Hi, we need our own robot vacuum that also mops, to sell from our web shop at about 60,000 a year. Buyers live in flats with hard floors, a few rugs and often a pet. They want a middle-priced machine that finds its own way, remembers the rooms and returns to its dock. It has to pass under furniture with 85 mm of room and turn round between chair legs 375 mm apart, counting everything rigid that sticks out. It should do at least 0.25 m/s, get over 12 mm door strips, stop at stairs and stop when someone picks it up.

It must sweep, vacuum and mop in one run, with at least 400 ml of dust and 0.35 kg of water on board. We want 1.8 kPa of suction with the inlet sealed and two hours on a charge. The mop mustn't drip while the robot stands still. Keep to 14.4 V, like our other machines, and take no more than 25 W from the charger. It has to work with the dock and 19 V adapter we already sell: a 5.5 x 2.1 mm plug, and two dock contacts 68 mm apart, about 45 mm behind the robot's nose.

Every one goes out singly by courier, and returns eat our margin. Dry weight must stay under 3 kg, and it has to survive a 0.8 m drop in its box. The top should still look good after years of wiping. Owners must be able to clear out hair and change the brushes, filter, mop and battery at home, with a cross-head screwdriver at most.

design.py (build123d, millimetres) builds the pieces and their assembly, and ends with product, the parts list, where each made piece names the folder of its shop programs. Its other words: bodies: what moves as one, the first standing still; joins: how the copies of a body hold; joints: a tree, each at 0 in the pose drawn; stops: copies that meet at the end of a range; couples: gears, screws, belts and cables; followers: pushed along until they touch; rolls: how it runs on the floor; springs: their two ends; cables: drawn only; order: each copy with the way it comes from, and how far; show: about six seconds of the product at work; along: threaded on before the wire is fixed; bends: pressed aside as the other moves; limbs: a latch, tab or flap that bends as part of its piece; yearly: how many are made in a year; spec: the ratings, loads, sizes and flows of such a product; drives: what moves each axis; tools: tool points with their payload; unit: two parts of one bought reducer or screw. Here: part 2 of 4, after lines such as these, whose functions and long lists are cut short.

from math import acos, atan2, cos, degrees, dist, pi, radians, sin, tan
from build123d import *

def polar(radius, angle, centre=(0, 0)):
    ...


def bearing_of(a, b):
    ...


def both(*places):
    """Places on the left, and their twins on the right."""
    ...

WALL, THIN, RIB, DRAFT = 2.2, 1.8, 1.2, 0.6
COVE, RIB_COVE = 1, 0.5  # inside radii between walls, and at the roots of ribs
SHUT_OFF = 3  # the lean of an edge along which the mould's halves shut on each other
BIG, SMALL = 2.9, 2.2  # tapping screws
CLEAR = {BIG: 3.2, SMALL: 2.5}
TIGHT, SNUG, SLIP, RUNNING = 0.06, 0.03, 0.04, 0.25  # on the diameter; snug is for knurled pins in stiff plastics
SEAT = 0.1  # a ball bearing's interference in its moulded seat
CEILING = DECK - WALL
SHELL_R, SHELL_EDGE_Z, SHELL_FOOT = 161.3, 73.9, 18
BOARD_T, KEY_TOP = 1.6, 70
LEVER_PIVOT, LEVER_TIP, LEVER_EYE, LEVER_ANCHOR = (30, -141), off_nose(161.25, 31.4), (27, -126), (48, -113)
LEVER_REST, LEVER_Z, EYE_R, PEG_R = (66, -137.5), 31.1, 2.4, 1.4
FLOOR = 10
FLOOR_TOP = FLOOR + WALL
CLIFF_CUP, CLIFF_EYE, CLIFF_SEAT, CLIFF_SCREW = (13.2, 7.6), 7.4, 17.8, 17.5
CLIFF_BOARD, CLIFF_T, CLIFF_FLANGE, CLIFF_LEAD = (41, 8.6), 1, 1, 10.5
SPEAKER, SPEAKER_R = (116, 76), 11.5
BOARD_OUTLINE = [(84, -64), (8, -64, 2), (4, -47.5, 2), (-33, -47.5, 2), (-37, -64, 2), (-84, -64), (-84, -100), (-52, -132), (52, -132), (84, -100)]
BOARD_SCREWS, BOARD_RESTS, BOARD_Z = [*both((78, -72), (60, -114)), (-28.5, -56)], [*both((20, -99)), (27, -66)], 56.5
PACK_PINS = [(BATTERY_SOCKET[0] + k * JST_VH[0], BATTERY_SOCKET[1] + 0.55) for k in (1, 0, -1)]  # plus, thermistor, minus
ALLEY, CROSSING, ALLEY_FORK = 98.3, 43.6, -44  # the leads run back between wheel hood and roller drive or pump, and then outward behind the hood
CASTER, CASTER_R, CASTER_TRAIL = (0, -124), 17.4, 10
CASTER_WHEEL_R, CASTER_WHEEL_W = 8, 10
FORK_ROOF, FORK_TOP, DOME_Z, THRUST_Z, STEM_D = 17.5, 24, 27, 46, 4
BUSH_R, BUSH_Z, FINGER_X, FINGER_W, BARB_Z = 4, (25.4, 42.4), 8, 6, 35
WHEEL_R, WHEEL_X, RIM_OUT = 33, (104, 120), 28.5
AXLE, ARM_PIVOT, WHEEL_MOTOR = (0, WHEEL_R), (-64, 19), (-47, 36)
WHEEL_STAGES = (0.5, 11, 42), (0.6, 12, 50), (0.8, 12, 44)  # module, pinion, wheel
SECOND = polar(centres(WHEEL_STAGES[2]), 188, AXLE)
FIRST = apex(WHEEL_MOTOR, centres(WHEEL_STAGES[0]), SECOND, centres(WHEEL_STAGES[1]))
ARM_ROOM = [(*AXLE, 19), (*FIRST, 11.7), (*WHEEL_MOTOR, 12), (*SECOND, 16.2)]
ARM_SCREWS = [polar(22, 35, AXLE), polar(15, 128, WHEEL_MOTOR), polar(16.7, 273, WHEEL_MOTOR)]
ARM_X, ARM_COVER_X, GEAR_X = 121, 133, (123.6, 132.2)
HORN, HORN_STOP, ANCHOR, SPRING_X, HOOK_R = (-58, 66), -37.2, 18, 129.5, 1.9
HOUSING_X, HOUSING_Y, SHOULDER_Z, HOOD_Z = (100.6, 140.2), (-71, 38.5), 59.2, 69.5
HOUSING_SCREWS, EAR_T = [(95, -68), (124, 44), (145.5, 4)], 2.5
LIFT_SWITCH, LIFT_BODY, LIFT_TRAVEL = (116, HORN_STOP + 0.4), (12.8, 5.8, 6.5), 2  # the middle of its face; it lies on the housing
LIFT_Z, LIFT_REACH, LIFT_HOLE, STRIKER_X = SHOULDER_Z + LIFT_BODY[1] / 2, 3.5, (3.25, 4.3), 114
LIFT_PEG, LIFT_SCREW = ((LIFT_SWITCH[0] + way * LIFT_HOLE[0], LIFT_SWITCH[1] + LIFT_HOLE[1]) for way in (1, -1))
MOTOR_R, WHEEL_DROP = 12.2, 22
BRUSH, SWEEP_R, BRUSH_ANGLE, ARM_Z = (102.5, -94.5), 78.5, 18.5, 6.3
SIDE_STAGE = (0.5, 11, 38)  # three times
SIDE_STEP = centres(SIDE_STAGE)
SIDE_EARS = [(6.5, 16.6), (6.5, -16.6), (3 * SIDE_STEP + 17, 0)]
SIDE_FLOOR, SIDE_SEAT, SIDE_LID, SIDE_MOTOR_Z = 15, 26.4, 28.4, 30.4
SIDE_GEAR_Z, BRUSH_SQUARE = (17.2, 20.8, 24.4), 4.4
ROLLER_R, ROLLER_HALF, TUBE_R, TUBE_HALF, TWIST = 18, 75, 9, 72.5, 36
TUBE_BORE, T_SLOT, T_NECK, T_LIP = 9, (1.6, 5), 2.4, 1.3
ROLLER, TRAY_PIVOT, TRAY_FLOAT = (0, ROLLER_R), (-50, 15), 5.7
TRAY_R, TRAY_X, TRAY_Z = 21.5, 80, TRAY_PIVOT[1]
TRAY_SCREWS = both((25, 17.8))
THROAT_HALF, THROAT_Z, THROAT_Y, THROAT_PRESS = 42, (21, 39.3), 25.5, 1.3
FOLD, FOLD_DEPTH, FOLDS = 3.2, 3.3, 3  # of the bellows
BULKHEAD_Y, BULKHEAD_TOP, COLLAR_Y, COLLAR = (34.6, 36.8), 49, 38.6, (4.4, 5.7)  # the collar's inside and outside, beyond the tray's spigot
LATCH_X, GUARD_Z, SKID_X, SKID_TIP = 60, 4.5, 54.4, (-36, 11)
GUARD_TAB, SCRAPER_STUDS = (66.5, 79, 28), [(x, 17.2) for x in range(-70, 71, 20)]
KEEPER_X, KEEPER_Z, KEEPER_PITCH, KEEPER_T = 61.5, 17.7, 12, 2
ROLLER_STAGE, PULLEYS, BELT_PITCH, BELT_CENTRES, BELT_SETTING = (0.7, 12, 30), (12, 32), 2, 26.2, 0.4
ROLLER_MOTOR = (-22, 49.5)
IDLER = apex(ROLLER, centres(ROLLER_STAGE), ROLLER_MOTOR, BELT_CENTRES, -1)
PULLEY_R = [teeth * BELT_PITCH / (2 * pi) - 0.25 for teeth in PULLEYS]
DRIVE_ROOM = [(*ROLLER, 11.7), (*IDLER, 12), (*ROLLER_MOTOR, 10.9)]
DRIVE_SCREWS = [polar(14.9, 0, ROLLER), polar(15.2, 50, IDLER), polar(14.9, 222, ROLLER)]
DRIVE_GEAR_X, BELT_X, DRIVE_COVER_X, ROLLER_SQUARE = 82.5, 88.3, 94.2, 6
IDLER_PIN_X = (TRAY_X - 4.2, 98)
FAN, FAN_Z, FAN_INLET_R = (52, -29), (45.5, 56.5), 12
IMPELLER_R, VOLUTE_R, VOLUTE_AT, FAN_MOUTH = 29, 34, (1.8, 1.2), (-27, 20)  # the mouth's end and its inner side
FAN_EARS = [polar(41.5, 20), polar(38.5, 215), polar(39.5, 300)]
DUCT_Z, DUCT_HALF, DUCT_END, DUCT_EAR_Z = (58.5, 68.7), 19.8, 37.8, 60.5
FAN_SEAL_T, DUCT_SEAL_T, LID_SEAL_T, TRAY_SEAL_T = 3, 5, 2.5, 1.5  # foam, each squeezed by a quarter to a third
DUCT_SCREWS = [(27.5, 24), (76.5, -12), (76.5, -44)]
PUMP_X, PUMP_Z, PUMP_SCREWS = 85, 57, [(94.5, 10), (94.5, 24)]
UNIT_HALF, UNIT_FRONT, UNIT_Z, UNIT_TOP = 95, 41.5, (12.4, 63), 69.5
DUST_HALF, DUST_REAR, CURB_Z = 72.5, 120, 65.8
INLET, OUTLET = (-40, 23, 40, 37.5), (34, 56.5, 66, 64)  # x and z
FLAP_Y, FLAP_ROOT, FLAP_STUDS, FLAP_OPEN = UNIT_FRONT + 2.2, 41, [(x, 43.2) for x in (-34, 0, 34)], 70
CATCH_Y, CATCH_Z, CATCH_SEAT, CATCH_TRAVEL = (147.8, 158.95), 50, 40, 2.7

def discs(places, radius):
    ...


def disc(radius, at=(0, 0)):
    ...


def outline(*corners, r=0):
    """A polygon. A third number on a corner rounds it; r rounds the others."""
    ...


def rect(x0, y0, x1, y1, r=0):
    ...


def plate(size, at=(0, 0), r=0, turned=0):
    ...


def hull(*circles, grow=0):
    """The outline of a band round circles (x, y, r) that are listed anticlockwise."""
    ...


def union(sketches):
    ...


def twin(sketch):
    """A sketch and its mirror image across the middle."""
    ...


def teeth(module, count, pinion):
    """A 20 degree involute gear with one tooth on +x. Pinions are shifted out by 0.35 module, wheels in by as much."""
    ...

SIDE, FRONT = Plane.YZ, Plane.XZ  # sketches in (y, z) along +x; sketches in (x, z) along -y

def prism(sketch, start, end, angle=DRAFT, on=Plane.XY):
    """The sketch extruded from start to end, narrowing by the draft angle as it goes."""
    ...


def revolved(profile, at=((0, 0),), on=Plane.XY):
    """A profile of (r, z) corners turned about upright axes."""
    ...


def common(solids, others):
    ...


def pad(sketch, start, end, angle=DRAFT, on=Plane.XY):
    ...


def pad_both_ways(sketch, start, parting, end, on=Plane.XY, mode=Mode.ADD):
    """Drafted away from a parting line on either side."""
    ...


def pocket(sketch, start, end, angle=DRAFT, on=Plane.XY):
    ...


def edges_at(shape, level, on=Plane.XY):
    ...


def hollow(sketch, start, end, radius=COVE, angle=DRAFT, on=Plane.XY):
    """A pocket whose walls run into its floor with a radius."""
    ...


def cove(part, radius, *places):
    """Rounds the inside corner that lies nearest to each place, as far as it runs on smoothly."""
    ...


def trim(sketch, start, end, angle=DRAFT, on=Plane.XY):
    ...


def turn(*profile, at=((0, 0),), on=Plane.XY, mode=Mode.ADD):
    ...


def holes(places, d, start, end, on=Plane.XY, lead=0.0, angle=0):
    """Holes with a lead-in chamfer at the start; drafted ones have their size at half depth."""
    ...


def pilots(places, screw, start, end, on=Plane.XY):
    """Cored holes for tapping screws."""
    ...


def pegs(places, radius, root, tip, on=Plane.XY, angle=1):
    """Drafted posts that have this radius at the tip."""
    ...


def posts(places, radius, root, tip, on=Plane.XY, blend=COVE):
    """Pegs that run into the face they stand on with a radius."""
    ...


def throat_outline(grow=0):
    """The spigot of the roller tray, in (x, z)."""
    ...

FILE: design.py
def make_cliff_cover():
    """Dyed black: it passes infrared, and stops visible light."""
    with BuildPart() as p:
        pad(plate(CLIFF_BOARD, r=1.5) - discs(both((CLIFF_SCREW, 0)), CLEAR[SMALL] / 2), 0, CLIFF_FLANGE, 0)
        pad(twin(plate(CLIFF_CUP, (CLIFF_EYE, 0), 1.2)), 0, -4, 1)
        hollow(twin(plate((CLIFF_CUP[0] - 2, CLIFF_CUP[1] - 2), (CLIFF_EYE, 0), 0.7)), CLIFF_FLANGE, -3, 0.5, 1)
    return p.part


def make_cliff_board():
    with BuildPart() as p:
        pad(plate(CLIFF_BOARD, r=1.5) - discs(both((CLIFF_SCREW, 0)), 1.2), 0, CLIFF_T, 0)
    return p.part


def make_main_board():
    with BuildPart() as p:
        pad(outline(*BOARD_OUTLINE) - discs(BOARD_SCREWS, 1.6) - discs(PACK_PINS, 0.85), 0, BOARD_T, 0)
    return p.part


def make_plug(pins, series):
    """JST socket with its keyed plug pushed home."""
    pitch, ends, depth, height, mated = series
    width = (pins - 1) * pitch + ends
    with BuildPart() as p:
        pad(plate((width, depth)), 0, height, 0)
        pad(plate((width - 0.2, depth - 1.1)), height, mated, 0)
        pocket(plate((width - 3, 1), (0, -depth / 2)), height, 2, 0)
    return p.part


def make_speaker():
    with BuildPart() as p:
        turn((0, 1.5), (SPEAKER_R - 2, 0.6), (SPEAKER_R - 1.5, 0), (SPEAKER_R, 0), (SPEAKER_R, 3), (7, 3.6), (7, 6), (0, 6))
    return p.part


def make_caster_fork():
    """A bowl whose cone rides up a threshold, with a hood over the wheel that is open behind; the stem stands on the hood."""
    half, front, rear = CASTER_WHEEL_W / 2 + 0.5, -2.5, CASTER_TRAIL + CASTER_WHEEL_R + 2
    with BuildPart() as p:
        turn((0, 4), (9.5, 4, 3), (CASTER_R - 0.3, FLOOR + 0.5, 3), (CASTER_R, FORK_ROOF + 2), (CASTER_R - THIN, FORK_ROOF + 2), (CASTER_R - 2.1, FLOOR + 1.3, 1.2), (8.8, 5.8, 1.2), (0, 5.8))
        inside = revolved([(0, 5), (9.2, 5), (CASTER_R - 1.2, FLOOR + 0.9), (CASTER_R - 0.5, 20), (0, 20)])
        add(common(prism(rect(-half - 2.5, front - 2, half + 2.5, rear, 2), 4.5, FORK_ROOF + 2), inside))
        pad(plate((2 * half + 4.8, 7), (0, CASTER_TRAIL), 1), FLOOR + 0.5, 5)  # cheeks for the pin
        pegs([(0, 0)], 3.9, FORK_ROOF + 1, FORK_TOP)
        pocket(rect(-half, front, half, rear, 2), 4, FORK_ROOF)
        holes([(0, 0)], STEM_D - TIGHT, FORK_TOP, FORK_ROOF, lead=0.3)
        holes([(CASTER_TRAIL, CASTER_WHEEL_R)], 2 - TIGHT, -20, 20, SIDE)
    return p.part


def make_caster_wheel():
    half = CASTER_WHEEL_W / 2
    with BuildPart() as p:
        with BuildSketch(Plane.XZ):
            with BuildLine():
                ThreePointArc((CASTER_WHEEL_R - 1.2, -half), (CASTER_WHEEL_R, 0), (CASTER_WHEEL_R - 1.2, half))
                Polyline((CASTER_WHEEL_R - 1.2, half), (1 + RUNNING / 2, half), (1 + RUNNING / 2, -half), (CASTER_WHEEL_R - 1.2, -half))
            make_face()
        revolve(axis=Axis.Z)
        for way in (1, -1):
            pocket(disc(5.4) - disc(2.8), way * half, way, 3)
    return p.part


STEM_GROOVE = (BUSH_Z[1] + 0.2, BUSH_Z[1] + 0.85)  # for a DIN 6799 clip, size 3.2


def stem_profile(groove=()):
    """A foot that is pressed into the fork, a collar, the journal, and a small tip that takes the robot's weight."""
    r, foot = STEM_D / 2, FORK_ROOF + 0.2
    return [(0, foot), (r - 0.3, foot), (r, foot + 0.3), (r, FORK_TOP), (3, FORK_TOP), (3, FORK_TOP + 1), (r, FORK_TOP + 1), *groove, (r, THRUST_Z - 1), (1, THRUST_Z), (0, THRUST_Z)]


def make_caster_stem():
    r, (low, high) = STEM_D / 2, STEM_GROOVE
    with BuildPart() as p:
        turn(*stem_profile([(r, low), (1.6, low), (1.6, high), (r, high)]))
    return p.part


def finger_planes():
    return prism(plate((30, FINGER_W)), DOME_Z, BUSH_Z[1], SHUT_OFF)


def make_caster_bush():
    """The stem's long bearing. The backs of its two barbs slope, so that a firm pull takes the caster out from below."""
    (low, high), x = BUSH_Z, FINGER_X
    with BuildPart() as p:
        pad(plate((2 * x - 0.2, FINGER_W)) + disc(BUSH_R + 1.3), low, DOME_Z, 0)
        pad(disc(BUSH_R), DOME_Z, high)
        finger = outline((x - 1.35, DOME_Z), (x - 0.1, DOME_Z), (x, BARB_Z - 0.1), (x + 0.65, BARB_Z + 0.5), (x + 0.65, BARB_Z + 0.9), (x - 0.3, BARB_Z + 3), (x - 1.2, BARB_Z + 3))
        add(common(prism(twin(finger), -FINGER_W, FINGER_W, 0, FRONT), finger_planes()))
        for mouth, lead in ((low, 0.3), (high, 0)):
            holes([(0, 0)], STEM_D + RUNNING, mouth, (low + high) / 2, lead=lead, angle=DRAFT)
    return p.part


# ---------------------------------------------------------------- gears and motors

PINION_L = 4.4
CLUSTER_GATE = (3.7, 0)  # on a lobe of the hub, clear of the boss that the hub runs against
PIN_D, PIN_L, PIN_ROOM = 2, 13.8, 14  # DIN 5402 needle rollers, which are never longer than their size


def make_motor_pinion():
    with BuildPart() as p:
        pad(teeth(*SIDE_STAGE[:2], True), 0, PINION_L, 0)
        holes([(0, 0)], 2 - TIGHT, 0, PINION_L, lead=0.2)
    return p.part


def gear_wheel(stage, face, hub, z=0):
    """A toothed rim on a thin web, round a hub of this outline."""
    module, _, count = stage
    pad(teeth(module, count, False), z, z + face, 0)
    pocket(disc(module * (count / 2 - 1.6) - 1.4) - hub, z, z + face - 1.6, 3)


def make_cluster(driven, driving, face, length):
    """The wheel of one stage with the pinion of the next."""
    with BuildPart() as p:
        gear_wheel(driven, face, hull((0, 0, 2.8), (*CLUSTER_GATE, 0.9)))
        pad(teeth(*driving[:2], True), face, length, 0)
        holes([(0, 0)], PIN_D + 0.15, 0, length, lead=0.2)
    return p.part


def make_first_gear():
    return make_cluster(*WHEEL_STAGES[:2], 3.8, GEAR_X[1] - GEAR_X[0])


def make_second_gear():
    return make_cluster(*WHEEL_STAGES[1:], 3.8, GEAR_X[1] - GEAR_X[0])


def make_side_cluster():
    return make_cluster(SIDE_STAGE, SIDE_STAGE, 3, 6.8)


MOTORS = {  # can radius and length, shaft radius and length, screw size and pitch, radius and height of the front boss; sizes 370, 310 and 385
    "Wheel": (MOTOR_R, 30.8, 1, 6.8, 3, 17, 3.2, 1.5), "Side": (MOTOR_R, 18.4, 1, 6.6, 2, 17, 3.2, 1.5), "Roller": (13.85, 38, 1.15, 13.6, 2.5, 16, 5, 2.5),
}


def make_motor(kind):
    """Can and end cap; the front face is z = 0."""
    r, length, shaft, _, screw, pitch, boss, high = MOTORS[kind]
    with BuildPart() as p:
        turn((shaft + 0.05, high), (boss, high), (boss, 0), (r, 0, 0.8), (r, -length), (3.5, -length), (3.5, -length - 1), (shaft + 0.05, -length - 1),
             (shaft + 0.05, 2.5 - length), (r - 3.5, 2.5 - length), (r - 3.5, -4), (shaft + 0.05, -4))
        holes([(0, pitch / 2), (0, -pitch / 2)], screw, 0, -3.5)
        pad(union([plate((2, 0.5), (0, way * (r - 3.5))) for way in (1, -1)]), -length, -length - 1.5, 0)
        if kind == "Wheel":  # Hall encoder board
            pad(disc(r - 0.7) - disc(3.6), -length - 1, -length - 2.2, 0)
            pad(plate((3, 4), (8.5, 0)), -length - 2.2, -length - 4.5, 0)
    return p.part


def make_rotor(kind):
    r, length, shaft, out, *_ = MOTORS[kind]
    with BuildPart() as p:
        turn((0, out), (shaft - 0.2, out), (shaft, out - 0.2), (shaft, -4.2), (r - 4, -4.2), (r - 4, 2.7 - length), (shaft, 2.7 - length), (shaft, -length - 1), (0, -length - 1))
        if kind == "Wheel":  # magnet disc of the encoder
            turn((0, -length), (shaft, -length), (shaft, -length - 2.8), (6, -length - 2.8), (6, -length - 4.6), (0, -length - 4.6))
    return p.part


def motor_screws(kind, centre, toward):
    """The two screws lie square to the line from the motor to its first gear."""
    return [polar(MOTORS[kind][5] / 2, bearing_of(centre, toward) + way * 90, centre) for way in (1, -1)]


# ---------------------------------------------------------------- wheel modules

HUB_END, HUB_FLATS, PIN_X = 108.5, 6.6, ARM_X + 0.8


def make_output_gear():
    """Its hub runs in the ball bearing and drives the wheel by two flats; z is the distance from the robot's middle."""
    with BuildPart() as p:
        gear_wheel(WHEEL_STAGES[2], 4.4, disc(5), GEAR_X[0])
        turn((0, HUB_END), (3.55, HUB_END), (3.82, HUB_END + 0.3), (3.95, ARM_X - 3.2), (4, ARM_X - 3), (4, ARM_X + 2), (5, ARM_X + 2), (5, GEAR_X[0] + 1),
             (4.3, GEAR_X[0] + 1), (4.2, ARM_COVER_X - 2.25), (3, ARM_COVER_X - 2.25), (3, ARM_COVER_X + 1.5), (2.7, ARM_COVER_X + 1.8), (0, ARM_COVER_X + 1.8))
        pocket(plate((10, 10)) - plate((12, HUB_FLATS)), HUB_END, HUB_END + 6.4)
        pilots([(0, 0)], BIG, HUB_END, ARM_X)
        pocket(disc(1.8), ARM_COVER_X + 1.8, ARM_X)
    return p.part


def make_wheel():
    inner, outer = WHEEL_X
    with BuildPart() as p:
        turn((1.6, HUB_END - 2), (RIM_OUT - 2.2, HUB_END - 2, COVE), (RIM_OUT - 2, inner), (RIM_OUT - 0.1, inner), (RIM_OUT, HUB_END - 2), (RIM_OUT - 0.2, outer), (RIM_OUT - 1.9, outer),
             (RIM_OUT - 2.2, HUB_END, COVE), (6.2, HUB_END, COVE), (6.1, ARM_X - 5), (5.2, ARM_X - 4.5), (5.2, ARM_X - 3), (1.6, ARM_X - 3))
        pad(union([plate((21.5, RIB), polar(16.5, a), turned=a) for a in range(0, 360, 60)]), HUB_END, HUB_END + 5)
        cove(p, RIB_COVE, *((*polar(16.5, a + way * 2), HUB_END) for a in range(0, 360, 60) for way in (1, -1)))
        pad(union([plate((1.8, 2), polar(RIM_OUT, a), turned=a) for a in range(0, 360, 30)]), HUB_END - 2, outer - 2)  # keys in the tyre
        pocket(disc(4), ARM_X - 3, HUB_END + 6.2, 0.8)
        pocket(disc(4) & plate((12, HUB_FLATS + 0.35)), ARM_X - 3, HUB_END, 0.8)
        pocket(plate((7.2, 2), r=0.5), HUB_END, HUB_END - 0.6, 3)  # for the stub of the output gear's gate
    return p.part


def make_tyre():
    """Two staggered rows of lugs, moulded over the wheel."""
    inner, outer = WHEEL_X
    middle, lugs = (inner + outer) / 2, 18
    with BuildPart() as p:
        for end, phase in ((inner, 0), (outer, 180 / lugs)):
            gaps = union([plate((4, 4.4), polar(WHEEL_R + 0.3, a), turned=a) for a in (k * 360 / lugs + phase for k in range(lugs))])
            pad(disc(WHEEL_R) - gaps, middle, end)
        pocket(disc(RIM_OUT - 1), inner, outer, 0)
        add(make_wheel(), mode=Mode.SUBTRACT)
    return p.part


def make_left_arm():
    """Gear case and trailing arm in one; its horn carries the end of the cover's peg, and so shuts the spring's hook in.
    The horn's boss strikes the lift switch in the last 3 mm of the wheel's drop."""
    floor, nose = ARM_X + 2, (HOUSING_X[0] + 2.3, HOUSING_X[1] - 2.3)
    with BuildPart() as p:
        pad(hull(*ARM_ROOM, grow=1.8), ARM_X, ARM_COVER_X, on=SIDE)
        pad(hull((*ARM_PIVOT, 3.3), (*WHEEL_MOTOR, 12.5)), ARM_X, floor + 1.5, on=SIDE)
        pad(hull((*HORN, 3), (*WHEEL_MOTOR, 9)), ARM_X, floor, 0, SIDE)
        pegs([HORN], 2.7, ARM_X, STRIKER_X, SIDE)
        holes([HORN], 2 * HOOK_R - 0.2, floor, ARM_X, SIDE, 0.3)
        holes([HORN], 2.4, STRIKER_X, ARM_X, SIDE, angle=1)
        pegs(ARM_SCREWS, 2.4, ARM_X, ARM_COVER_X, SIDE)
        for end in nose:
            pegs([ARM_PIVOT], 3.1, ARM_X, end, SIDE)
        posts([AXLE], 9.8, ARM_X, ARM_X - 4.2, SIDE, THIN / 2)
        hollow(hull(*ARM_ROOM, grow=0.1), ARM_COVER_X, floor, 0.7, on=SIDE)  # the heads of the motor's screws leave room for no more
        pegs([FIRST, SECOND], 2.3, floor, GEAR_X[0] - 0.15, SIDE)
        holes([FIRST, SECOND], PIN_D + SLIP, GEAR_X[0] - 0.15, PIN_X, SIDE, 0.2)
        holes([AXLE], 16 - SEAT, floor, ARM_X - 3, SIDE, 0.3)  # seat of a 688 bearing
        holes([AXLE], 13.4, floor, ARM_X - 5, SIDE)
        holes([WHEEL_MOTOR], 6.5, ARM_X, floor, SIDE, 0.3)
        holes(motor_screws("Wheel", WHEEL_MOTOR, FIRST), 3.2, ARM_X, floor, SIDE)
        pilots(ARM_SCREWS, SMALL, ARM_COVER_X, floor + 1, SIDE)
        holes([ARM_PIVOT], 3 - SNUG, nose[1], nose[0], SIDE)
        for end, land in zip(nose, (ARM_X - 5, ARM_X + 5)):
            holes([ARM_PIVOT], 3.15, end, land, SIDE, 0.3, 0.8)
    return p.part


def make_left_arm_cover():
    """Its horn takes the spring, and ends the drop in the slot of the housing."""
    outside = ARM_COVER_X + 2
    with BuildPart() as p:
        pad(hull(*ARM_ROOM, grow=1.7) + discs(ARM_SCREWS, 2.8) + hull((*HORN, 3), (*WHEEL_MOTOR, 9)), ARM_COVER_X, outside, 0, SIDE)
        pegs([FIRST, SECOND], 2.3, ARM_COVER_X, GEAR_X[1] + 0.15, SIDE)
        pegs([AXLE], 4.8, ARM_COVER_X, ARM_COVER_X - 2, SIDE)
        pegs([HORN], HOOK_R - 0.2, ARM_COVER_X, ARM_X + 0.2, SIDE)
        pegs([FIRST, SECOND], 2.3, outside, PIN_X + PIN_ROOM + 1, SIDE)
        holes([FIRST, SECOND], PIN_D + SLIP, GEAR_X[1] + 0.15, PIN_X + PIN_ROOM, SIDE, 0.2)
        holes([AXLE], 6 + RUNNING, ARM_COVER_X - 2, outside, SIDE, 0.3)
        holes(ARM_SCREWS, CLEAR[SMALL], ARM_COVER_X, outside, SIDE)
    return p.part


def housing_shape(inset, foot, radius=0):
    """A box over motor and gear case, and a round hood over the wheel."""
    (x0, x1), (y0, y1), base = HOUSING_X, HOUSING_Y, ARM_PIVOT[1]
    plan = lambda right: prism(rect(x0 + inset, y0 + inset, right - inset, y1 - inset, 4 - inset), foot, HOOD_Z + 1)
    box = outline((y0 - 1, base - 2), (y1 + 0.5 - inset, base - 2), (y1 + 0.5 - inset, SHOULDER_Z - inset, 16 - inset), (y0 - 1, SHOULDER_Z - inset))
    hood = disc(38.2 - inset, (0.5, HOOD_Z - 38.2)) & rect(-40, 45, 40, 80)
    case, dome = common(prism(box, x0 - 1, x1 + 1, 0, SIDE), plan(x1)) + common(prism(hood, x0 - 1, x1, 0, SIDE), plan(WHEEL_X[1] + 4))
    if radius:
        case = case.fillet(radius, [edge for edge in edges_at(case, SHOULDER_Z - inset) if (edge @ 0.5).Y < 0])
        dome = dome.fillet(radius, dome.edges().filter_by(GeomType.ELLIPSE))
    return [case, dome]


NOTCH_Z = WHEEL_MOTOR[1] + MOTOR_R + 1


def motor_notch():
    return prism(rect(ALLEY - 6, -60.8, HOUSING_X[0] + 6, -28), ARM_PIVOT[1], NOTCH_Z, SHUT_OFF)


def make_left_housing():
    base = ARM_PIVOT[1]
    with BuildPart() as p:
        add(housing_shape(0, base))
        cove(p, COVE, (WHEEL_X[1] + 4, 0, SHOULDER_Z), *((sum(WHEEL_X) / 2, way * 26, SHOULDER_Z) for way in (1, -1)))
        ears = [hull((x, y, 4), (min(max(x, HOUSING_X[0] + 4), HOUSING_X[1] - 4), min(max(y, HOUSING_Y[0] + 5), HOUSING_Y[1] - 4), 4)) for x, y in HOUSING_SCREWS]
        pad(union(ears) - discs(HOUSING_SCREWS, CLEAR[BIG] / 2), base, base + EAR_T, 0)
        add(housing_shape(2, base, COVE), mode=Mode.SUBTRACT)
        pad(rect(124, 1, 134, 3), SHOULDER_Z - 1, WHEEL_R + 20.8)  # upper stop of the arm
        # The spring's anchor ends just under the top cover, which keeps the hook on it
        pegs([(SPRING_X, ANCHOR)], HOOK_R - 0.15, SHOULDER_Z - 1, CEILING - 0.4)
        pad(plate((1.6, 7), (SPRING_X, ANCHOR)), SHOULDER_Z - 1, HORN[1] - 3.8, 1)
        # Peg and screw boss of the lift switch
        pegs([LIFT_PEG], 1, SHOULDER_Z - 1, SHOULDER_Z + 4)
        pegs([LIFT_SCREW], 2.4, SHOULDER_Z - 1, SHOULDER_Z - 6.5)
        pilots([LIFT_SCREW], SMALL, SHOULDER_Z, SHOULDER_Z - 5)
        # A fork for the leads, which the top cover closes
        pad(plate((7, 6), (ALLEY + 0.1, ALLEY_FORK)), NOTCH_Z, CEILING - 0.4)
        pocket(plate((3.2, 10), (ALLEY, ALLEY_FORK)), CEILING, NOTCH_Z + 2)
        pocket(rect(SPRING_X - 4, -66, SPRING_X + 3.2, -14) + rect(STRIKER_X - 0.8, -66, ARM_COVER_X + 3, HORN_STOP), SHOULDER_Z, SHOULDER_Z - 2, 0)
        add(motor_notch(), mode=Mode.SUBTRACT)
        pocket(disc(1.5 + RUNNING / 2, ARM_PIVOT), HOUSING_X[0] - 1, HOUSING_X[1] + 1, 0, SIDE)
    return p.part


def make_right(left):
    with BuildPart() as p:
        add(left)
        mirror(about=Plane.YZ, mode=Mode.REPLACE)
    return p.part


def make_right_arm():
    return make_right(make_left_arm())


def make_right_arm_cover():
    return make_right(make_left_arm_cover())


def make_right_housing():
    return make_right(make_left_housing())


def make_lift_switch():
    with BuildPart() as p:
        pad(plate(LIFT_BODY[:2]), 0, LIFT_BODY[2], 0)
        pad(union([plate((0.9, 0.5), (x, 0)) for x in (-5, 5)]), LIFT_BODY[2], LIFT_BODY[2] + 3, 0)
        holes([(0, 0)], 2.1, 0, 5.5)
        holes(both(LIFT_HOLE), 2.3, -LIFT_BODY[1], LIFT_BODY[1], FRONT)
    return p.part


def make_lift_plunger():
    with BuildPart() as p:
        turn((0, -LIFT_REACH), (1, -LIFT_REACH, 0.6), (1, 2.5), (0, 2.5))
    return p.part


# wire, outside diameter, active coils, free length, fitted length, ends
WHEEL_SPRING = (0.7, 6, 44, 42.5, ANCHOR - HORN[0] - 2 * HOOK_R, "hooks")  # 8 N at the wheel
BUMPER_SPRING = (0.5, 4, 20, 16, dist(LEVER_EYE, LEVER_ANCHOR) - EYE_R - PEG_R, "hooks")  # the pair gives 2 N at the bumper
CATCH_SPRING = (0.45, 5, 6, 13, CATCH_Z - CATCH_SEAT, "closed")


def make_spring(spring):
    wire, outer, _, _, fitted, _ = spring
    with BuildPart() as p:
        pad(disc(outer / 2) - disc(outer / 2 - wire), 0, fitted, 0)
    return p.part


def make_wheel_spring():
    return make_spring(WHEEL_SPRING)


def make_bumper_spring():
    return make_spring(BUMPER_SPRING)


def make_catch_spring():
    return make_spring(CATCH_SPRING)


# ---------------------------------------------------------------- side brushes

SIDE_PINS, SIDE_MOTOR = [(SIDE_STEP, 0), (2 * SIDE_STEP, 0)], (3 * SIDE_STEP, 0)
SIDE_ROOM = [(0, 0, 10.9), (*SIDE_MOTOR, 10.9)]
HUB_Z, SHAFT_END, BRUSH_SEAT = (3, 9), 6.1, 4.8


def side_flange():
    return hull(*SIDE_ROOM, grow=1.8) + [hull((x, y, 3), (min(x, SIDE_MOTOR[0] + 8), y / 2, 4)) for x, y in SIDE_EARS] - discs(SIDE_EARS, CLEAR[SMALL] / 2)


def make_side_case():
    floor = SIDE_FLOOR + THIN
    with BuildPart() as p:
        pad(side_flange(), SIDE_LID, SIDE_SEAT, 1)
        pad(hull(*SIDE_ROOM, grow=1.72), SIDE_SEAT, SIDE_FLOOR)
        hollow(hull(*SIDE_ROOM, grow=0.1), SIDE_LID, floor, THIN / 2)
        posts([(0, 0)], 5, SIDE_FLOOR, FLOOR + 0.2, blend=THIN / 2)
        pegs([(0, 0)], 4.5, floor, SIDE_GEAR_Z[0])
        for pin, z in zip(SIDE_PINS, SIDE_GEAR_Z):
            pegs([pin], 2.1, floor, z - 0.1)
            holes([pin], PIN_D + SLIP, z - 0.1, SIDE_FLOOR + 0.8, lead=0.2)
        holes([(0, 0)], 6 + RUNNING, SIDE_GEAR_Z[0], FLOOR, lead=0.3, angle=0.8)
    return p.part


def make_side_cover():
    with BuildPart() as p:
        pad(side_flange(), SIDE_LID, SIDE_MOTOR_Z, 0)
        pegs([(0, 0)], 3.1, SIDE_LID, SIDE_GEAR_Z[2] + 0.2)
        holes([(0, 0)], 3.2 + RUNNING, SIDE_GEAR_Z[2] + 0.2, SIDE_LID + 0.4, lead=0.3)
        holes([(0, 0)], 2, SIDE_LID + 0.4, SIDE_LID + 1)  # room for the gate's stub on the end of the journal
        for pin, z in zip(SIDE_PINS, SIDE_GEAR_Z):
            pegs([pin], 2, SIDE_LID, z + 7)
            holes([pin], PIN_D + SLIP, z + 7, SIDE_FLOOR + 0.8 + PIN_ROOM, lead=0.2)
        holes([SIDE_MOTOR], 6.5, SIDE_MOTOR_Z, SIDE_LID, lead=0.3)
        holes(motor_screws("Side", SIDE_MOTOR, SIDE_PINS[1]), 2.2, SIDE_LID, SIDE_MOTOR_Z)
    return p.part

def make_brush_gear():
    """Output gear and brush shaft in one."""
    low = SIDE_GEAR_Z[0]
    with BuildPart() as p:
        pad(teeth(SIDE_STAGE[0], SIDE_STAGE[2], False), low, low + 3.2, 0)
        pocket(disc(6.6) - disc(2.6), low + 3.2, low + 1.7, 3)
        turn((0, HUB_Z[1]), (2.93, HUB_Z[1]), (3.06, low + 1), (1.75, low + 1), (1.6, SIDE_GEAR_Z[2]), (1.6, SIDE_LID - 0.1), (1.3, SIDE_LID + 0.2), (0, SIDE_LID + 0.2))
        pad(plate((BRUSH_SQUARE, BRUSH_SQUARE)) & disc(2.85), HUB_Z[1], SHAFT_END, 0)
        pilots([(0, 0)], SMALL, SHAFT_END, low + 0.5)
    return p.part


TUFT_ROOT, ARM_END, TUFT_SECTION = 15, 24, (4.4, 2.8)
HUB_R, ARM_SLOPE = 11.5, 8  # the arms slope down from the hub's rim, so that straight bristles press on the floor


def along_arm(angle=0):
    """The middle plane of one arm."""
    return Plane(Rot(0, 0, angle) * Pos(HUB_R, 0, ARM_Z) * Rot(0, ARM_SLOPE, 0) * Pos(-HUB_R, 0, 0))


def tuft_root(angle=0):
    return prism(plate(TUFT_SECTION), TUFT_ROOT, ARM_END + 1, 0, Plane(along_arm(angle).location * SIDE.location))


def arm_ends(reach=ARM_END):
    """A triangle whose sides lie square to the three arms."""
    return outline(*(polar(2 * reach, a) for a in (60, 180, 300)))


def make_brush_core():
    """The hard middle of the hub: it takes the shaft's square and the screw, and its spokes drive the soft arms."""
    low, high = HUB_Z
    with BuildPart() as p:
        pad_both_ways(disc(4.4), low, ARM_Z, high)
        pad_both_ways(union([plate((9, 2.6), polar(7.5, a), 0.8, a) for a in (0, 120, 240)]), ARM_Z - 1.1, ARM_Z, ARM_Z + 1.1)
        pocket(plate((BRUSH_SQUARE + 0.1, BRUSH_SQUARE + 0.1), r=0.3), high, SHAFT_END, 0)
        holes([(0, 0)], 5, low, BRUSH_SEAT)
        holes([(0, 0)], CLEAR[SMALL], low, SHAFT_END)
    return p.part


def make_brush_hub():
    low, high = HUB_Z
    with BuildPart() as p:
        turn((0, low), (8, low, 3), (HUB_R, ARM_Z), (11.3, high), (0, high))
        for a in (0, 120, 240):
            pad_both_ways(outline((5, -4), (ARM_END + 1, -3.4), (ARM_END + 1, 3.4), (5, 4)), -2.5, 0, 2.5, along_arm(a))
            add(tuft_root(a), mode=Mode.SUBTRACT)
        trim(arm_ends(), 0, high, 0)
        holes([(0, 0)], 8, low, high)
        add(make_brush_core(), mode=Mode.SUBTRACT)
    return p.part


def make_tuft():
    """A bundle of bristles that fans out."""
    mouth = ARM_Z - (ARM_END - HUB_R) * tan(radians(ARM_SLOPE))
    stations = [(ARM_END, mouth, 4.2, 2.6), (31, 3.7, 4.2, 2.6), (42, 2.7, 4.6, 2.6), (54, 1.9, 5.8, 2.4), (67, 1.3, 7.6, 2.2), (SWEEP_R, 1.3, 9.8, 2.4)]  # reach, height, width, depth
    ripple = [(u / 12, 0.5 - 0.035 * (u % 2)) for u in range(-5, 6)]
    section = [(-0.5, 0), *ripple, (0.5, 0), *((-u, -v) for u, v in ripple)]
    with BuildPart() as p:
        add(tuft_root())
        trim(arm_ends(), 0, HUB_Z[1], 0)
        for reach, height, width, depth in stations:
            with BuildSketch(SIDE.offset(reach)):
                with BuildLine():
                    Spline(*((u * width, height + v * depth) for u, v in section), periodic=True)
                make_face()
        loft()
    return p.part


def make_felt_washer():
    with BuildPart() as p:
        pad(disc(6) - disc(3.1), 0, 1, 0)
    return p.part


# ---------------------------------------------------------------- roller unit


def tray_section(r, foot):
    """The roller's chamber in the side view: a half round on leaning walls."""
    return outline((-r - 0.15, foot), (r + 0.15, foot), (r - 0.05, ROLLER_R + r, r - 0.5), (0.05 - r, ROLLER_R + r, r - 0.5))


def tray_room():
    room = common(prism(tray_section(TRAY_R - 2, TRAY_Z - 1), -TRAY_X - 1, TRAY_X, 0, SIDE), prism(rect(-TRAY_X - 5, -30, TRAY_X - 2, 30), TRAY_Z - 1, 45))[0]
    return [room.fillet(0.8, room.faces().sort_by(Axis.X)[-1].edges().sort_by(Axis.Z)[1:])]


def throat_bore():
    return prism(throat_outline(-THIN), -THROAT_Y, -4, on=FRONT)


def cap_notch():
    return prism(plate((6, 10.2), (TRAY_X - 1, 0)), ROLLER_R + 5, TRAY_Z, -SHUT_OFF)


def make_roller_tray():
    pivot_y, flange = TRAY_PIVOT[0], TRAY_Z + 2
    with BuildPart() as p:
        pad(tray_section(TRAY_R, TRAY_Z), -TRAY_X, TRAY_X + 1, 0, SIDE)
        pad(throat_outline(), -2, -THROAT_Y, 0.6, FRONT)
        for y, z in TRAY_SCREWS:
            pad(outline((y - 4, TRAY_Z), (y + 4, TRAY_Z), (y + 2.6, z + 2.6, 2), (y - 2.6, z + 2.6, 2)) + rect(y, TRAY_Z, y * 0.8, z + 1), -TRAY_X, 7 - TRAY_X, 0, SIDE)
        trim(rect(-TRAY_X - 5, -60, TRAY_X, 60), TRAY_Z, 45)
        # Lugs that the guard latches into; the rear ones rest on the chassis
        pad(twin(rect(LATCH_X - 7, -29.5, LATCH_X + 7, 32, 2) - plate((8.6, 2.8), (LATCH_X, 24.6)) - plate((8.6, 2.8), (LATCH_X, -24.6))), TRAY_Z, flange, 0)
        # Arms with trunnions, and tails that end the float
        arm = outline((pivot_y - 13, TRAY_Z), (-18, TRAY_Z), (-14, 30), (pivot_y, 22.5), (pivot_y - 12.8, 19))
        add(common(prism(arm, -60, 60, 0, SIDE), prism(twin(rect(52.6, -70, 55.4, 0)), TRAY_Z, 32)))
        for side in (1, -1):
            turn((0, side * 53.5), (2.5, side * 53.5), (2.5, side * 65.5), (2.1, side * 66), (0, side * 66), at=[TRAY_PIVOT], on=SIDE)
            turn((0, side * 54), (2.75, side * 54), (2.75, side * 57.7), (0, side * 57.7), at=[TRAY_PIVOT], on=SIDE)
        pad(twin(rect(52.6, pivot_y - 13, 55.4, pivot_y - 10)), TRAY_Z, FLOOR_TOP + 1.3, 0)
        add(tray_room(), mode=Mode.SUBTRACT)
        cove(p, COVE, *((*place, flange) for place in both((LATCH_X + 1, TRAY_R), (LATCH_X + 1, -TRAY_R))))
        add(throat_bore() + cap_notch(), mode=Mode.SUBTRACT)
        pilots(TRAY_SCREWS, SMALL, -TRAY_X, 5.5 - TRAY_X, SIDE)
    return p.part


def make_tray_keeper():
    with BuildPart() as p:
        pad(plate((7, KEEPER_PITCH + 6), r=2.5) - discs([(0, KEEPER_PITCH / 2), (0, -KEEPER_PITCH / 2)], CLEAR[SMALL] / 2), 0, KEEPER_T, 0)
        pad(plate((7, KEEPER_PITCH - 4.8)), KEEPER_T, KEEPER_T + 1.2, 0)
    return p.part


def make_throat():
    """A bellows from the tray's spigot to the bulkhead, 0.6 thick, stretched over each and bonded with silicone.
    Its cuff stays where it is while the tray floats, and its lip seals on the water unit."""
    folds = [(THROAT_Y + k * FOLD / 2, 1 + FOLD_DEPTH * (k % 2)) for k in range(2 * FOLDS + 2)]  # y, and how far beyond the spigot
    face, tip, (window, collar) = COLLAR_Y + 1, UNIT_FRONT + THROAT_PRESS, COLLAR
    cuff = [(COLLAR_Y, window - 0.1), (COLLAR_Y, collar - 0.15), (BULKHEAD_Y[1] + 0.1, collar - 0.15), (BULKHEAD_Y[1] + 0.1, collar + 1.1), (face, collar + 1.1)]
    lip = [(face, 1 - THIN), (tip - 0.45, 1.4), (tip, 0.85), (face, -THIN), (folds[-1][0], -THIN)]
    section = [(THROAT_Y - 3.5, 1), *folds, *cuff, *lip, *((y, out - 1.4) for y, out in folds[-2::-1]), (THROAT_Y - 3.5, -0.4)]
    with BuildPart() as p:
        path = FRONT * throat_outline().face().outer_wire()
        sweep(SIDE * outline(*((y, THROAT_Z[0] - out) for y, out in section)), path)
    return p.part


def make_drive_case():
    """It closes the tray's right end, and holds motor, belt and gears."""
    face, floor = -TRAY_X, -TRAY_X - 2
    with BuildPart() as p:
        end_wall = tray_section(TRAY_R, TRAY_Z - 0.5) + hull(*((y, z, 3.2) for y, z in TRAY_SCREWS)) + hull((*ROLLER_MOTOR, 14.5), (*ROLLER, 13.5))
        pad(end_wall + hull(*DRIVE_ROOM, grow=2.1) + discs(DRIVE_SCREWS, 2.8), face, floor, 0, SIDE)
        pad(hull(*DRIVE_ROOM, grow=1.9), floor, -DRIVE_COVER_X, 1, SIDE)
        pegs(DRIVE_SCREWS, 2.4, floor, -DRIVE_COVER_X, SIDE)
        pocket(hull(*DRIVE_ROOM, grow=0.2), -DRIVE_COVER_X, floor, 1, SIDE)
        pad(disc(11.3, ROLLER) + hull((*ROLLER, 3.3), (*IDLER, 3.3)), face, -IDLER_PIN_X[0], 1, SIDE)
        pegs([IDLER], 2.5, floor, 0.15 - DRIVE_GEAR_X, SIDE)
        holes([ROLLER], 19 - SEAT, floor, face + 3, SIDE, 0.3)  # seat of a 6800 bearing
        holes([ROLLER], 16, floor, face + 5, SIDE)
        holes([IDLER], 3 - SNUG, 0.15 - DRIVE_GEAR_X, -IDLER_PIN_X[0], SIDE, 0.3)  # the pin stands firm while the belt is set
        # Slots in which the motor is shifted to tension the belt
        slot = lambda at, r: hull(*((*polar(way * BELT_SETTING, bearing_of(ROLLER_MOTOR, IDLER), at), r) for way in (1, -1)))
        pocket(slot(ROLLER_MOTOR, 5.1) + [slot(at, 1.35) for at in motor_screws("Roller", ROLLER_MOTOR, IDLER)], face, floor, 0, SIDE)
        holes(TRAY_SCREWS, CLEAR[SMALL], face, floor, SIDE)
        pilots(DRIVE_SCREWS, SMALL, -DRIVE_COVER_X, floor - 1, SIDE)
    return p.part


def make_drive_cover():
    inside, outside = -DRIVE_COVER_X, -DRIVE_COVER_X - THIN
    with BuildPart() as p:
        pad(hull(*DRIVE_ROOM, grow=1.7) + discs(DRIVE_SCREWS, 2.8) - discs(DRIVE_SCREWS, CLEAR[SMALL] / 2), inside, outside, 0, SIDE)
        pegs([IDLER], 3, outside, -IDLER_PIN_X[1], SIDE)
        holes([IDLER], 3 + SLIP, inside, -IDLER_PIN_X[1], SIDE, 0.3)
        holes([ROLLER], 4 + RUNNING, inside, outside, SIDE, 0.3)
    return p.part


def make_roller_gear():
    """Its hub runs in the ball bearing and takes the roller's square; z is the distance from the robot's middle."""
    end = DRIVE_COVER_X + THIN - 0.2
    with BuildPart() as p:
        pad(teeth(ROLLER_STAGE[0], ROLLER_STAGE[2], False), DRIVE_GEAR_X, DRIVE_GEAR_X + 4, 0)
        turn((0, TRAY_X - 3.5), (4.7, TRAY_X - 3.5), (5, TRAY_X - 3.2), (5, TRAY_X + 2), (6.2, TRAY_X + 2), (6.2, DRIVE_GEAR_X + 1), (3.15, DRIVE_GEAR_X + 1),
             (3, DRIVE_COVER_X - 0.25), (2, DRIVE_COVER_X - 0.25), (2, end - 0.3), (1.7, end), (0, end))
        pocket(disc(7.6) - disc(4.6), DRIVE_GEAR_X + 4, DRIVE_GEAR_X + 2, 3)
        pocket(plate((ROLLER_SQUARE, ROLLER_SQUARE), r=0.5), TRAY_X - 3.5, DRIVE_GEAR_X)
        holes([(0, 0)], 2, end, DRIVE_GEAR_X + 4, angle=1)
    return p.part


def pulley_teeth(k):
    """Grooves for a 2GT belt: 0.76 deep, with flared flanks and round mouths."""
    groove = hull((PULLEY_R[k] - 0.2, 0, 0.56), (PULLEY_R[k] + 0.8, 0, 0.76))
    with BuildSketch() as s:
        add(disc(PULLEY_R[k]) - [Rot(0, 0, n * 360 / PULLEYS[k]) * groove for n in range(PULLEYS[k])])
        fillet([v for v in s.vertices() if abs(dist((v.X, v.Y), (0, 0)) - PULLEY_R[k]) < 0.01], 0.15)
    return s.sketch


def make_idler():
    """The large pulley with the pinion that drives the roller gear."""
    flange, end = BELT_X - 1.3, DRIVE_COVER_X - 0.2
    with BuildPart() as p:
        pad(teeth(*ROLLER_STAGE[:2], True), DRIVE_GEAR_X, flange, 0)
        pad(disc(PULLEY_R[1] + 1.2), flange, flange + 1, 0)
        pad(pulley_teeth(1), flange + 1, end, 0)
        pocket(disc(PULLEY_R[1] - 2.4) - disc(3.2), end, flange + 2, 2)
        holes([(0, 0)], 3.15, DRIVE_GEAR_X, end, lead=0.2)
    return p.part


def make_motor_pulley():
    with BuildPart() as p:
        pad(pulley_teeth(0), BELT_X - 1.5, BELT_X + 4.7, 0)
        pad(disc(PULLEY_R[0] + 1.3), BELT_X + 4.7, BELT_X + 5.6, 0)
        holes([(0, 0)], 2 * MOTORS["Roller"][2] - TIGHT, BELT_X - 1.5, BELT_X + 5.6, lead=0.2)
    return p.part


def make_belt():
    wheels = (*ROLLER_MOTOR, PULLEY_R[0]), (*IDLER, PULLEY_R[1])
    with BuildPart() as p:
        pad(hull(*wheels, grow=0.7) - hull(*wheels), -BELT_X - 0.3, -BELT_X - 4.3, 0, SIDE)
    return p.part


def t_foot(play=0):
    """The section of a slot in the roller's core, or of the foot that slides into it."""
    depth, width = T_SLOT
    return plate((depth - play, width - play), (TUBE_R - T_LIP - depth / 2, 0), 0.4) + rect(TUBE_R - T_LIP - 1, (play - T_NECK) / 2, TUBE_R + 0.5, (T_NECK - play) / 2)


def tube_section():
    flats = plate((2 * TUBE_R, 2 * TUBE_R)) & plate((2 * TUBE_R + 1, 2 * TUBE_R + 1), turned=45)
    return flats - [Rot(0, 0, a) * t_foot() for a in range(0, 360, 90)] - plate((TUBE_BORE, TUBE_BORE), r=1)


def make_roller_tube():
    """An extruded core with a square bore, and four T-slots for the blades and bristle rows."""
    with BuildPart() as p:
        pad(tube_section(), -TUBE_HALF, TUBE_HALF, 0)
    return p.part


def roller_end():
    """A fluted square plug for the core, with a flange that shuts the strips in their slots and keeps hair from the bearing."""
    pad(disc(13), TUBE_HALF, TUBE_HALF + 2, 0)
    pad(plate((TUBE_BORE - 0.05, TUBE_BORE - 0.05), r=1.2) - discs([polar(TUBE_BORE / 2 + 0.6, a) for a in range(0, 360, 90)], 1.8), TUBE_HALF, TUBE_HALF - 7)


def make_drive_end():
    """Its square bears along the whole socket; its play and its tapered tip let the roller tilt out once the guard is off."""
    square, tip = plate((ROLLER_SQUARE - 0.25, ROLLER_SQUARE - 0.25), r=0.7), TRAY_X + 1.5
    with BuildPart() as p:
        roller_end()
        add(common(prism(square, TUBE_HALF + 2, tip), revolved([(0, TUBE_HALF), (4.5, TUBE_HALF), (4.5, tip - 1.7), (2.4, tip), (0, tip)])))
        holes([(0, 0)], 2.4, TUBE_HALF - 7, tip - 2, angle=DRAFT)
    return p.part


def make_idle_end():
    with BuildPart() as p:
        roller_end()
        pegs([(0, 0)], 2.95, TUBE_HALF + 2, ROLLER_HALF + 0.5)
        holes([(0, 0)], 3 - SNUG, ROLLER_HALF + 0.5, TUBE_HALF - 5.5, lead=0.3)
    return p.part


def chevron(section):
    """The section swept along the roller in a V: a helix on each side of the middle."""
    half = Solid.extrude_linear_with_rotation(section.face().rotate(Axis.Z, -TWIST / 2), (0, 0, 0), (0, 0, TUBE_HALF - 0.5), TWIST)
    return [half, half.mirror(Plane.XY)]


def strip_foot():
    """A saddle that lies on a flat of the core, on a foot that is keyed in its slot."""
    pad((disc(TUBE_R + THIN) & rect(TUBE_R, -4.4, 20, 4.4)) + t_foot(0.1), 0.2 - TUBE_HALF, TUBE_HALF - 0.2, 0)


def make_roller_blade():
    with BuildPart() as p:
        strip_foot()
        add(chevron(outline((TUBE_R + 1, -0.9), (ROLLER_R - 0.1, -0.5), (ROLLER_R - 0.1, 0.5), (TUBE_R + 1, 0.9))))
    return p.part


def make_bristle_row():
    with BuildPart() as p:
        strip_foot()
        tuft = revolved([(0, TUBE_R + 1), (1, TUBE_R + 1), (1.9, ROLLER_R - 0.1), (0, ROLLER_R - 0.1)], on=SIDE)[0]
        add([tuft.moved(Pos(0, 0, z) * Rot(0, 0, TWIST * (abs(z) / (TUBE_HALF - 0.5) - 0.5))) for z in (5 * k + 2.5 for k in range(-14, 14))])
    return p.part


CAP_X = (ROLLER_HALF + 0.6, TRAY_X + 2)


def make_bearing_cap():
    """A blind square bush; its collar lies inside the tray's end wall."""
    with BuildPart() as p:
        pad(plate((14, 14), r=2), CAP_X[0], TRAY_X - 2.4, 0)
        pad(plate((10, 10), r=1), TRAY_X - 2.4, CAP_X[1])
        holes([(0, 0)], 3 + RUNNING, CAP_X[0], CAP_X[1] - 0.8, lead=0.3)
    return p.part


def skid_planes():
    return prism(twin(plate((1.9, 80), (SKID_X, 0))), GUARD_Z, 21)


def latch_planes():
    return prism(twin(plate((8.2, 60), (LATCH_X, 0))), GUARD_Z + THIN, 21, SHUT_OFF)


def make_guard():
    top = GUARD_Z + THIN
    with BuildPart() as p:
        pad(outline((-TRAY_R + 1.2, GUARD_Z), (TRAY_R, GUARD_Z), (TRAY_R, top), (-TRAY_R, top), (-TRAY_R, top - 0.6)), 0.3 - TRAY_X, TRAY_X, 0, SIDE)
        pad(twin(rect(LATCH_X - 5, -26.5, LATCH_X + 5, 26.5, 1)), GUARD_Z, top, 0)
        pad(twin(rect(GUARD_TAB[0], TRAY_R - 2, *GUARD_TAB[1:], 2)), GUARD_Z, top, 0)  # a fingertip pulls it off by these
        holes(SCRAPER_STUDS, 1.8, GUARD_Z, top)
        pad(rect(0.3 - TRAY_X, -TRAY_R, TRAY_X, TRAY_R) - rect(-TRAY_X, 2 - TRAY_R, TRAY_X - 2, TRAY_R - 2), top, TRAY_Z)
        cove(p, THIN / 2, (0, TRAY_R - 2, top), (0, 2 - TRAY_R, top), (TRAY_X - 2, 0, top))
        pocket(plate((6, 10.4), (TRAY_X - 1, 0)), TRAY_Z, ROLLER_R - 5, 0)
        pocket(rect(-ROLLER_HALF - 0.3, -15.5, ROLLER_HALF + 0.3, 15, 2), top, GUARD_Z, 0)
        # Four tabs that enter the tray, so that no push shifts the guard off its latches
        for way in (1, -1):
            pad(twin(plate((2.2, 2.8), (ROLLER_HALF + 1.6, way * (TRAY_R - 2.7)))), top, TRAY_Z)
            pad(twin(plate((1.9, 1.9), (ROLLER_HALF + 1.6, way * (TRAY_R - 3)))), TRAY_Z, TRAY_Z + 2.5, 8)
        # Two skids that lift the tray over a threshold
        skid = outline((-TRAY_R + 1, GUARD_Z), (-27, GUARD_Z), SKID_TIP, (SKID_TIP[0] + 0.1, SKID_TIP[1] + 1), (-TRAY_R + 1, SKID_TIP[1] + 1))
        add(common(prism(skid, -70, 70, 0, SIDE), skid_planes()))
        # Four latches; their backs slope, so that a firm pull takes the guard off
        for way in (1, -1):
            hook = outline(*((way * y, z) for y, z in ((24.1, top), (25.7, top), (25.9, TRAY_Z + 2), (26.6, TRAY_Z + 2.7), (26.6, TRAY_Z + 3), (25.3, TRAY_Z + 5.4), (24.5, TRAY_Z + 5.4))))
            add(common(prism(hook, -70, 70, 0, SIDE), latch_planes()))
        pocket(twin(union([plate((8.6, 2), (LATCH_X, way * 26.7)) for way in (1, -1)])), top, GUARD_Z, 0)
    return p.part


SCRAPER = [(16, GUARD_Z), (21, GUARD_Z), (21, GUARD_Z - 1), (18.5, GUARD_Z - 1.2), (15.5, 0.5), (14.6, 0.5)]


def make_scraper():
    """Its studs are pulled through the guard."""
    top = GUARD_Z + THIN
    with BuildPart() as p:
        pad(outline(*SCRAPER), -ROLLER_HALF, ROLLER_HALF, 0, SIDE)
        turn((0, GUARD_Z), (0.95, GUARD_Z), (0.95, top), (1.35, top), (1.35, top + 0.4), (0.6, top + 1.6), (0, top + 1.6), at=SCRAPER_STUDS)
    return p.part


# ---------------------------------------------------------------- fan, duct and pump


def make_fan():
    """Volute, outlet, motor can and mounting ears of the blower."""
    low, high = FAN_Z
    (end, inner), (throat, outer) = FAN_MOUTH, polar(VOLUTE_R, 90, VOLUTE_AT)
    with BuildPart() as p:
        pad(disc(VOLUTE_R, VOLUTE_AT) + rect(end, inner, throat, outer), low, high, 0)
        pad(union([hull((x, y, 5.2), (x * 0.6, y * 0.6, 6)) for x, y in FAN_EARS]) - discs(FAN_EARS, 3.2), low + 2, low + 4, 0)
        turn((0, low), (11, low), (11, 37, 1.5), (0, 37))
        pocket(disc(VOLUTE_R - 1.2, VOLUTE_AT) + rect(end - 1, inner + 1.2, throat, outer - 1.2), low + 1.2, high - 1.2, 0)
        holes([(0, 0)], 2 * FAN_INLET_R, high, high - 2)
        holes([(0, 0)], 18.4, low + 1.2, 40.5)
        holes([(0, 0)], 3.1, 41, 38)
    return p.part


def make_impeller():
    """Closed, with backward vanes, on the rotor of the brushless motor."""
    low, high = FAN_Z[0] + 1.6, FAN_Z[1] - 1.6
    with BuildPart() as p:
        turn((0, 38.1), (1.5, 38.1), (1.5, 41), (9, 41), (9, low), (IMPELLER_R, low), (IMPELLER_R, low + 0.9), (7, low + 0.9), (2, low + 3.5), (0, low + 3.5))
        pad(union([plate((26, 0.9), polar(20, a), turned=a - 40) for a in range(0, 360, 40)]) & disc(IMPELLER_R - 0.2), low + 0.9, high - 0.9, 0)
        pad(disc(IMPELLER_R) - disc(FAN_INLET_R), high - 0.9, high, 0)
    return p.part


def make_grommet():
    with BuildPart() as p:
        turn((2, 0), (4.5, 0), (4.5, 2), (3.2, 2), (3.2, 4), (4.5, 4), (4.5, 6), (2, 6))
    return p.part


def duct_bore():
    x, y = FAN
    side = outline((y - 20, DUCT_Z[0] + 2.1), (10, DUCT_Z[0] + 1.5), (DUCT_END, OUTLET[1]), (DUCT_END, DUCT_Z[1] - 1.4), (y - 20, DUCT_Z[1] - 2.3))
    bore, = common(prism(side, x - 25, x + 25, 0, SIDE), prism(hull((x, y, DUCT_HALF - 2.3), (x, y + 90, DUCT_HALF - 1.3)), 50, 70, 0))
    return [bore.fillet(COVE, [edge for edge in bore.edges() if edge.bounding_box().size.Y > 1])]


def make_duct():
    x, y = FAN
    with BuildPart() as p:
        pad(outline((y - 22, DUCT_Z[0]), (10, DUCT_Z[0]), (DUCT_END, OUTLET[1] - THIN), (DUCT_END, DUCT_Z[1]), (y - 22, DUCT_Z[1])), x - 25, x + 25, 0, SIDE)
        pad_both_ways(hull((x, y, DUCT_HALF), (x, y + 100, DUCT_HALF + 0.6)), 50, DUCT_EAR_Z, 70, mode=Mode.INTERSECT)
        pad_both_ways(rect(x - 22.5, DUCT_END - 2, x + 22.5, DUCT_END + 1), OUTLET[1] - 4, DUCT_EAR_Z, UNIT_TOP)
        pocket(rect(0, DUCT_END, 100, DUCT_END + 5), 50, 70, 0)
        pad(union([hull((ex, ey, 3), (x, max(ey, y), 3)) for ex, ey in DUCT_SCREWS]) - discs(DUCT_SCREWS, CLEAR[SMALL] / 2), DUCT_EAR_Z, DUCT_EAR_Z + THIN, 0)
        add(duct_bore(), mode=Mode.SUBTRACT)
        holes([FAN], 2 * FAN_INLET_R, DUCT_Z[0], DUCT_Z[0] + 3)
    return p.part


def make_fan_seal():
    with BuildPart() as p:
        pad(disc(FAN_INLET_R + 5) - disc(FAN_INLET_R), 0, FAN_SEAL_T, 0)
    return p.part


def make_duct_seal():
    """It bears on the tub's front wall and, along its top, on the edge of the dust lid."""
    with BuildPart() as p:
        pad(rect(FAN[0] - 22, OUTLET[1] - 4, FAN[0] + 22, UNIT_TOP, 1.5) - rect(FAN[0] - 18, OUTLET[1], FAN[0] + 18, UNIT_TOP - 4, 1), 0, DUCT_SEAL_T, 0)
    return p.part


def make_pump():
    """Diaphragm air pump on its motor; the nozzle plugs into the tank's air valve."""
    nose = UNIT_FRONT - 6
    with BuildPart() as p:
        pad(plate((12, 12), (PUMP_X, PUMP_Z), 2), -nose, 16 - nose, 0, FRONT)
        pad(disc(6, (PUMP_X, PUMP_Z)) & plate((12, 10), (PUMP_X, PUMP_Z)), 16 - nose, 35 - nose, 0, FRONT)
        turn((0, -nose), (1.5, -nose), (1.5, -UNIT_FRONT - 0.5), (0.9, -UNIT_FRONT - 1.5), (0, -UNIT_FRONT - 1.5), at=[(PUMP_X, PUMP_Z)], on=FRONT)
        holes([(PUMP_X, PUMP_Z)], 1.2, -UNIT_FRONT - 1.5, 3 - nose, FRONT)
        pad(rect(PUMP_X + 4, PUMP_SCREWS[0][1] - 3, PUMP_SCREWS[0][0] + 3, PUMP_SCREWS[1][1] + 3, 1) - discs(PUMP_SCREWS, CLEAR[SMALL] / 2), PUMP_Z - 1, PUMP_Z + 1, 0)
    return p.part


# ---------------------------------------------------------------- water unit with dust chamber and mop


def unit_outline(inset=0):
    with BuildSketch() as s:
        add(rect(inset - UNIT_HALF, UNIT_FRONT + inset, UNIT_HALF - inset, 170) & disc(SHELL_R - inset))
        fillet(s.vertices(), 3.2 - inset)
    return s.sketch


def dust_outline(grow=0, front=UNIT_FRONT + 2):
    return outline((-DUST_HALF - grow, front), (DUST_HALF + grow, front), (DUST_HALF + grow, DUST_REAR + grow, 5 + grow), (-DUST_HALF - grow, DUST_REAR + grow, 5 + grow))


def tank_outline(grow=0):
    """The tank wraps round the dust chamber and the shaft of the catch."""
    return unit_outline(2 - grow) - dust_outline(2 - grow, 0) - rect(grow - 16.6, CATCH_Y[0] - 2.2 + grow, 16.6 - grow, 170, 2 - grow)


def unit_ports():
    """Dust inlet with the holes for its flap, clean air outlet and the seat of the air valve, all in the front wall."""
    return prism(rect(*INLET, 3) + discs(FLAP_STUDS, 1.2) + rect(*OUTLET, 1) + disc(2.5, (PUMP_X, PUMP_Z)), 2 - UNIT_FRONT, -UNIT_FRONT - 2.7, 0, FRONT)


def catch_window():
    return prism(rect(-11.3, CATCH_Y[1] - 1.5, 11.3, 170), UNIT_Z[1], CATCH_Z - 3, SHUT_OFF)
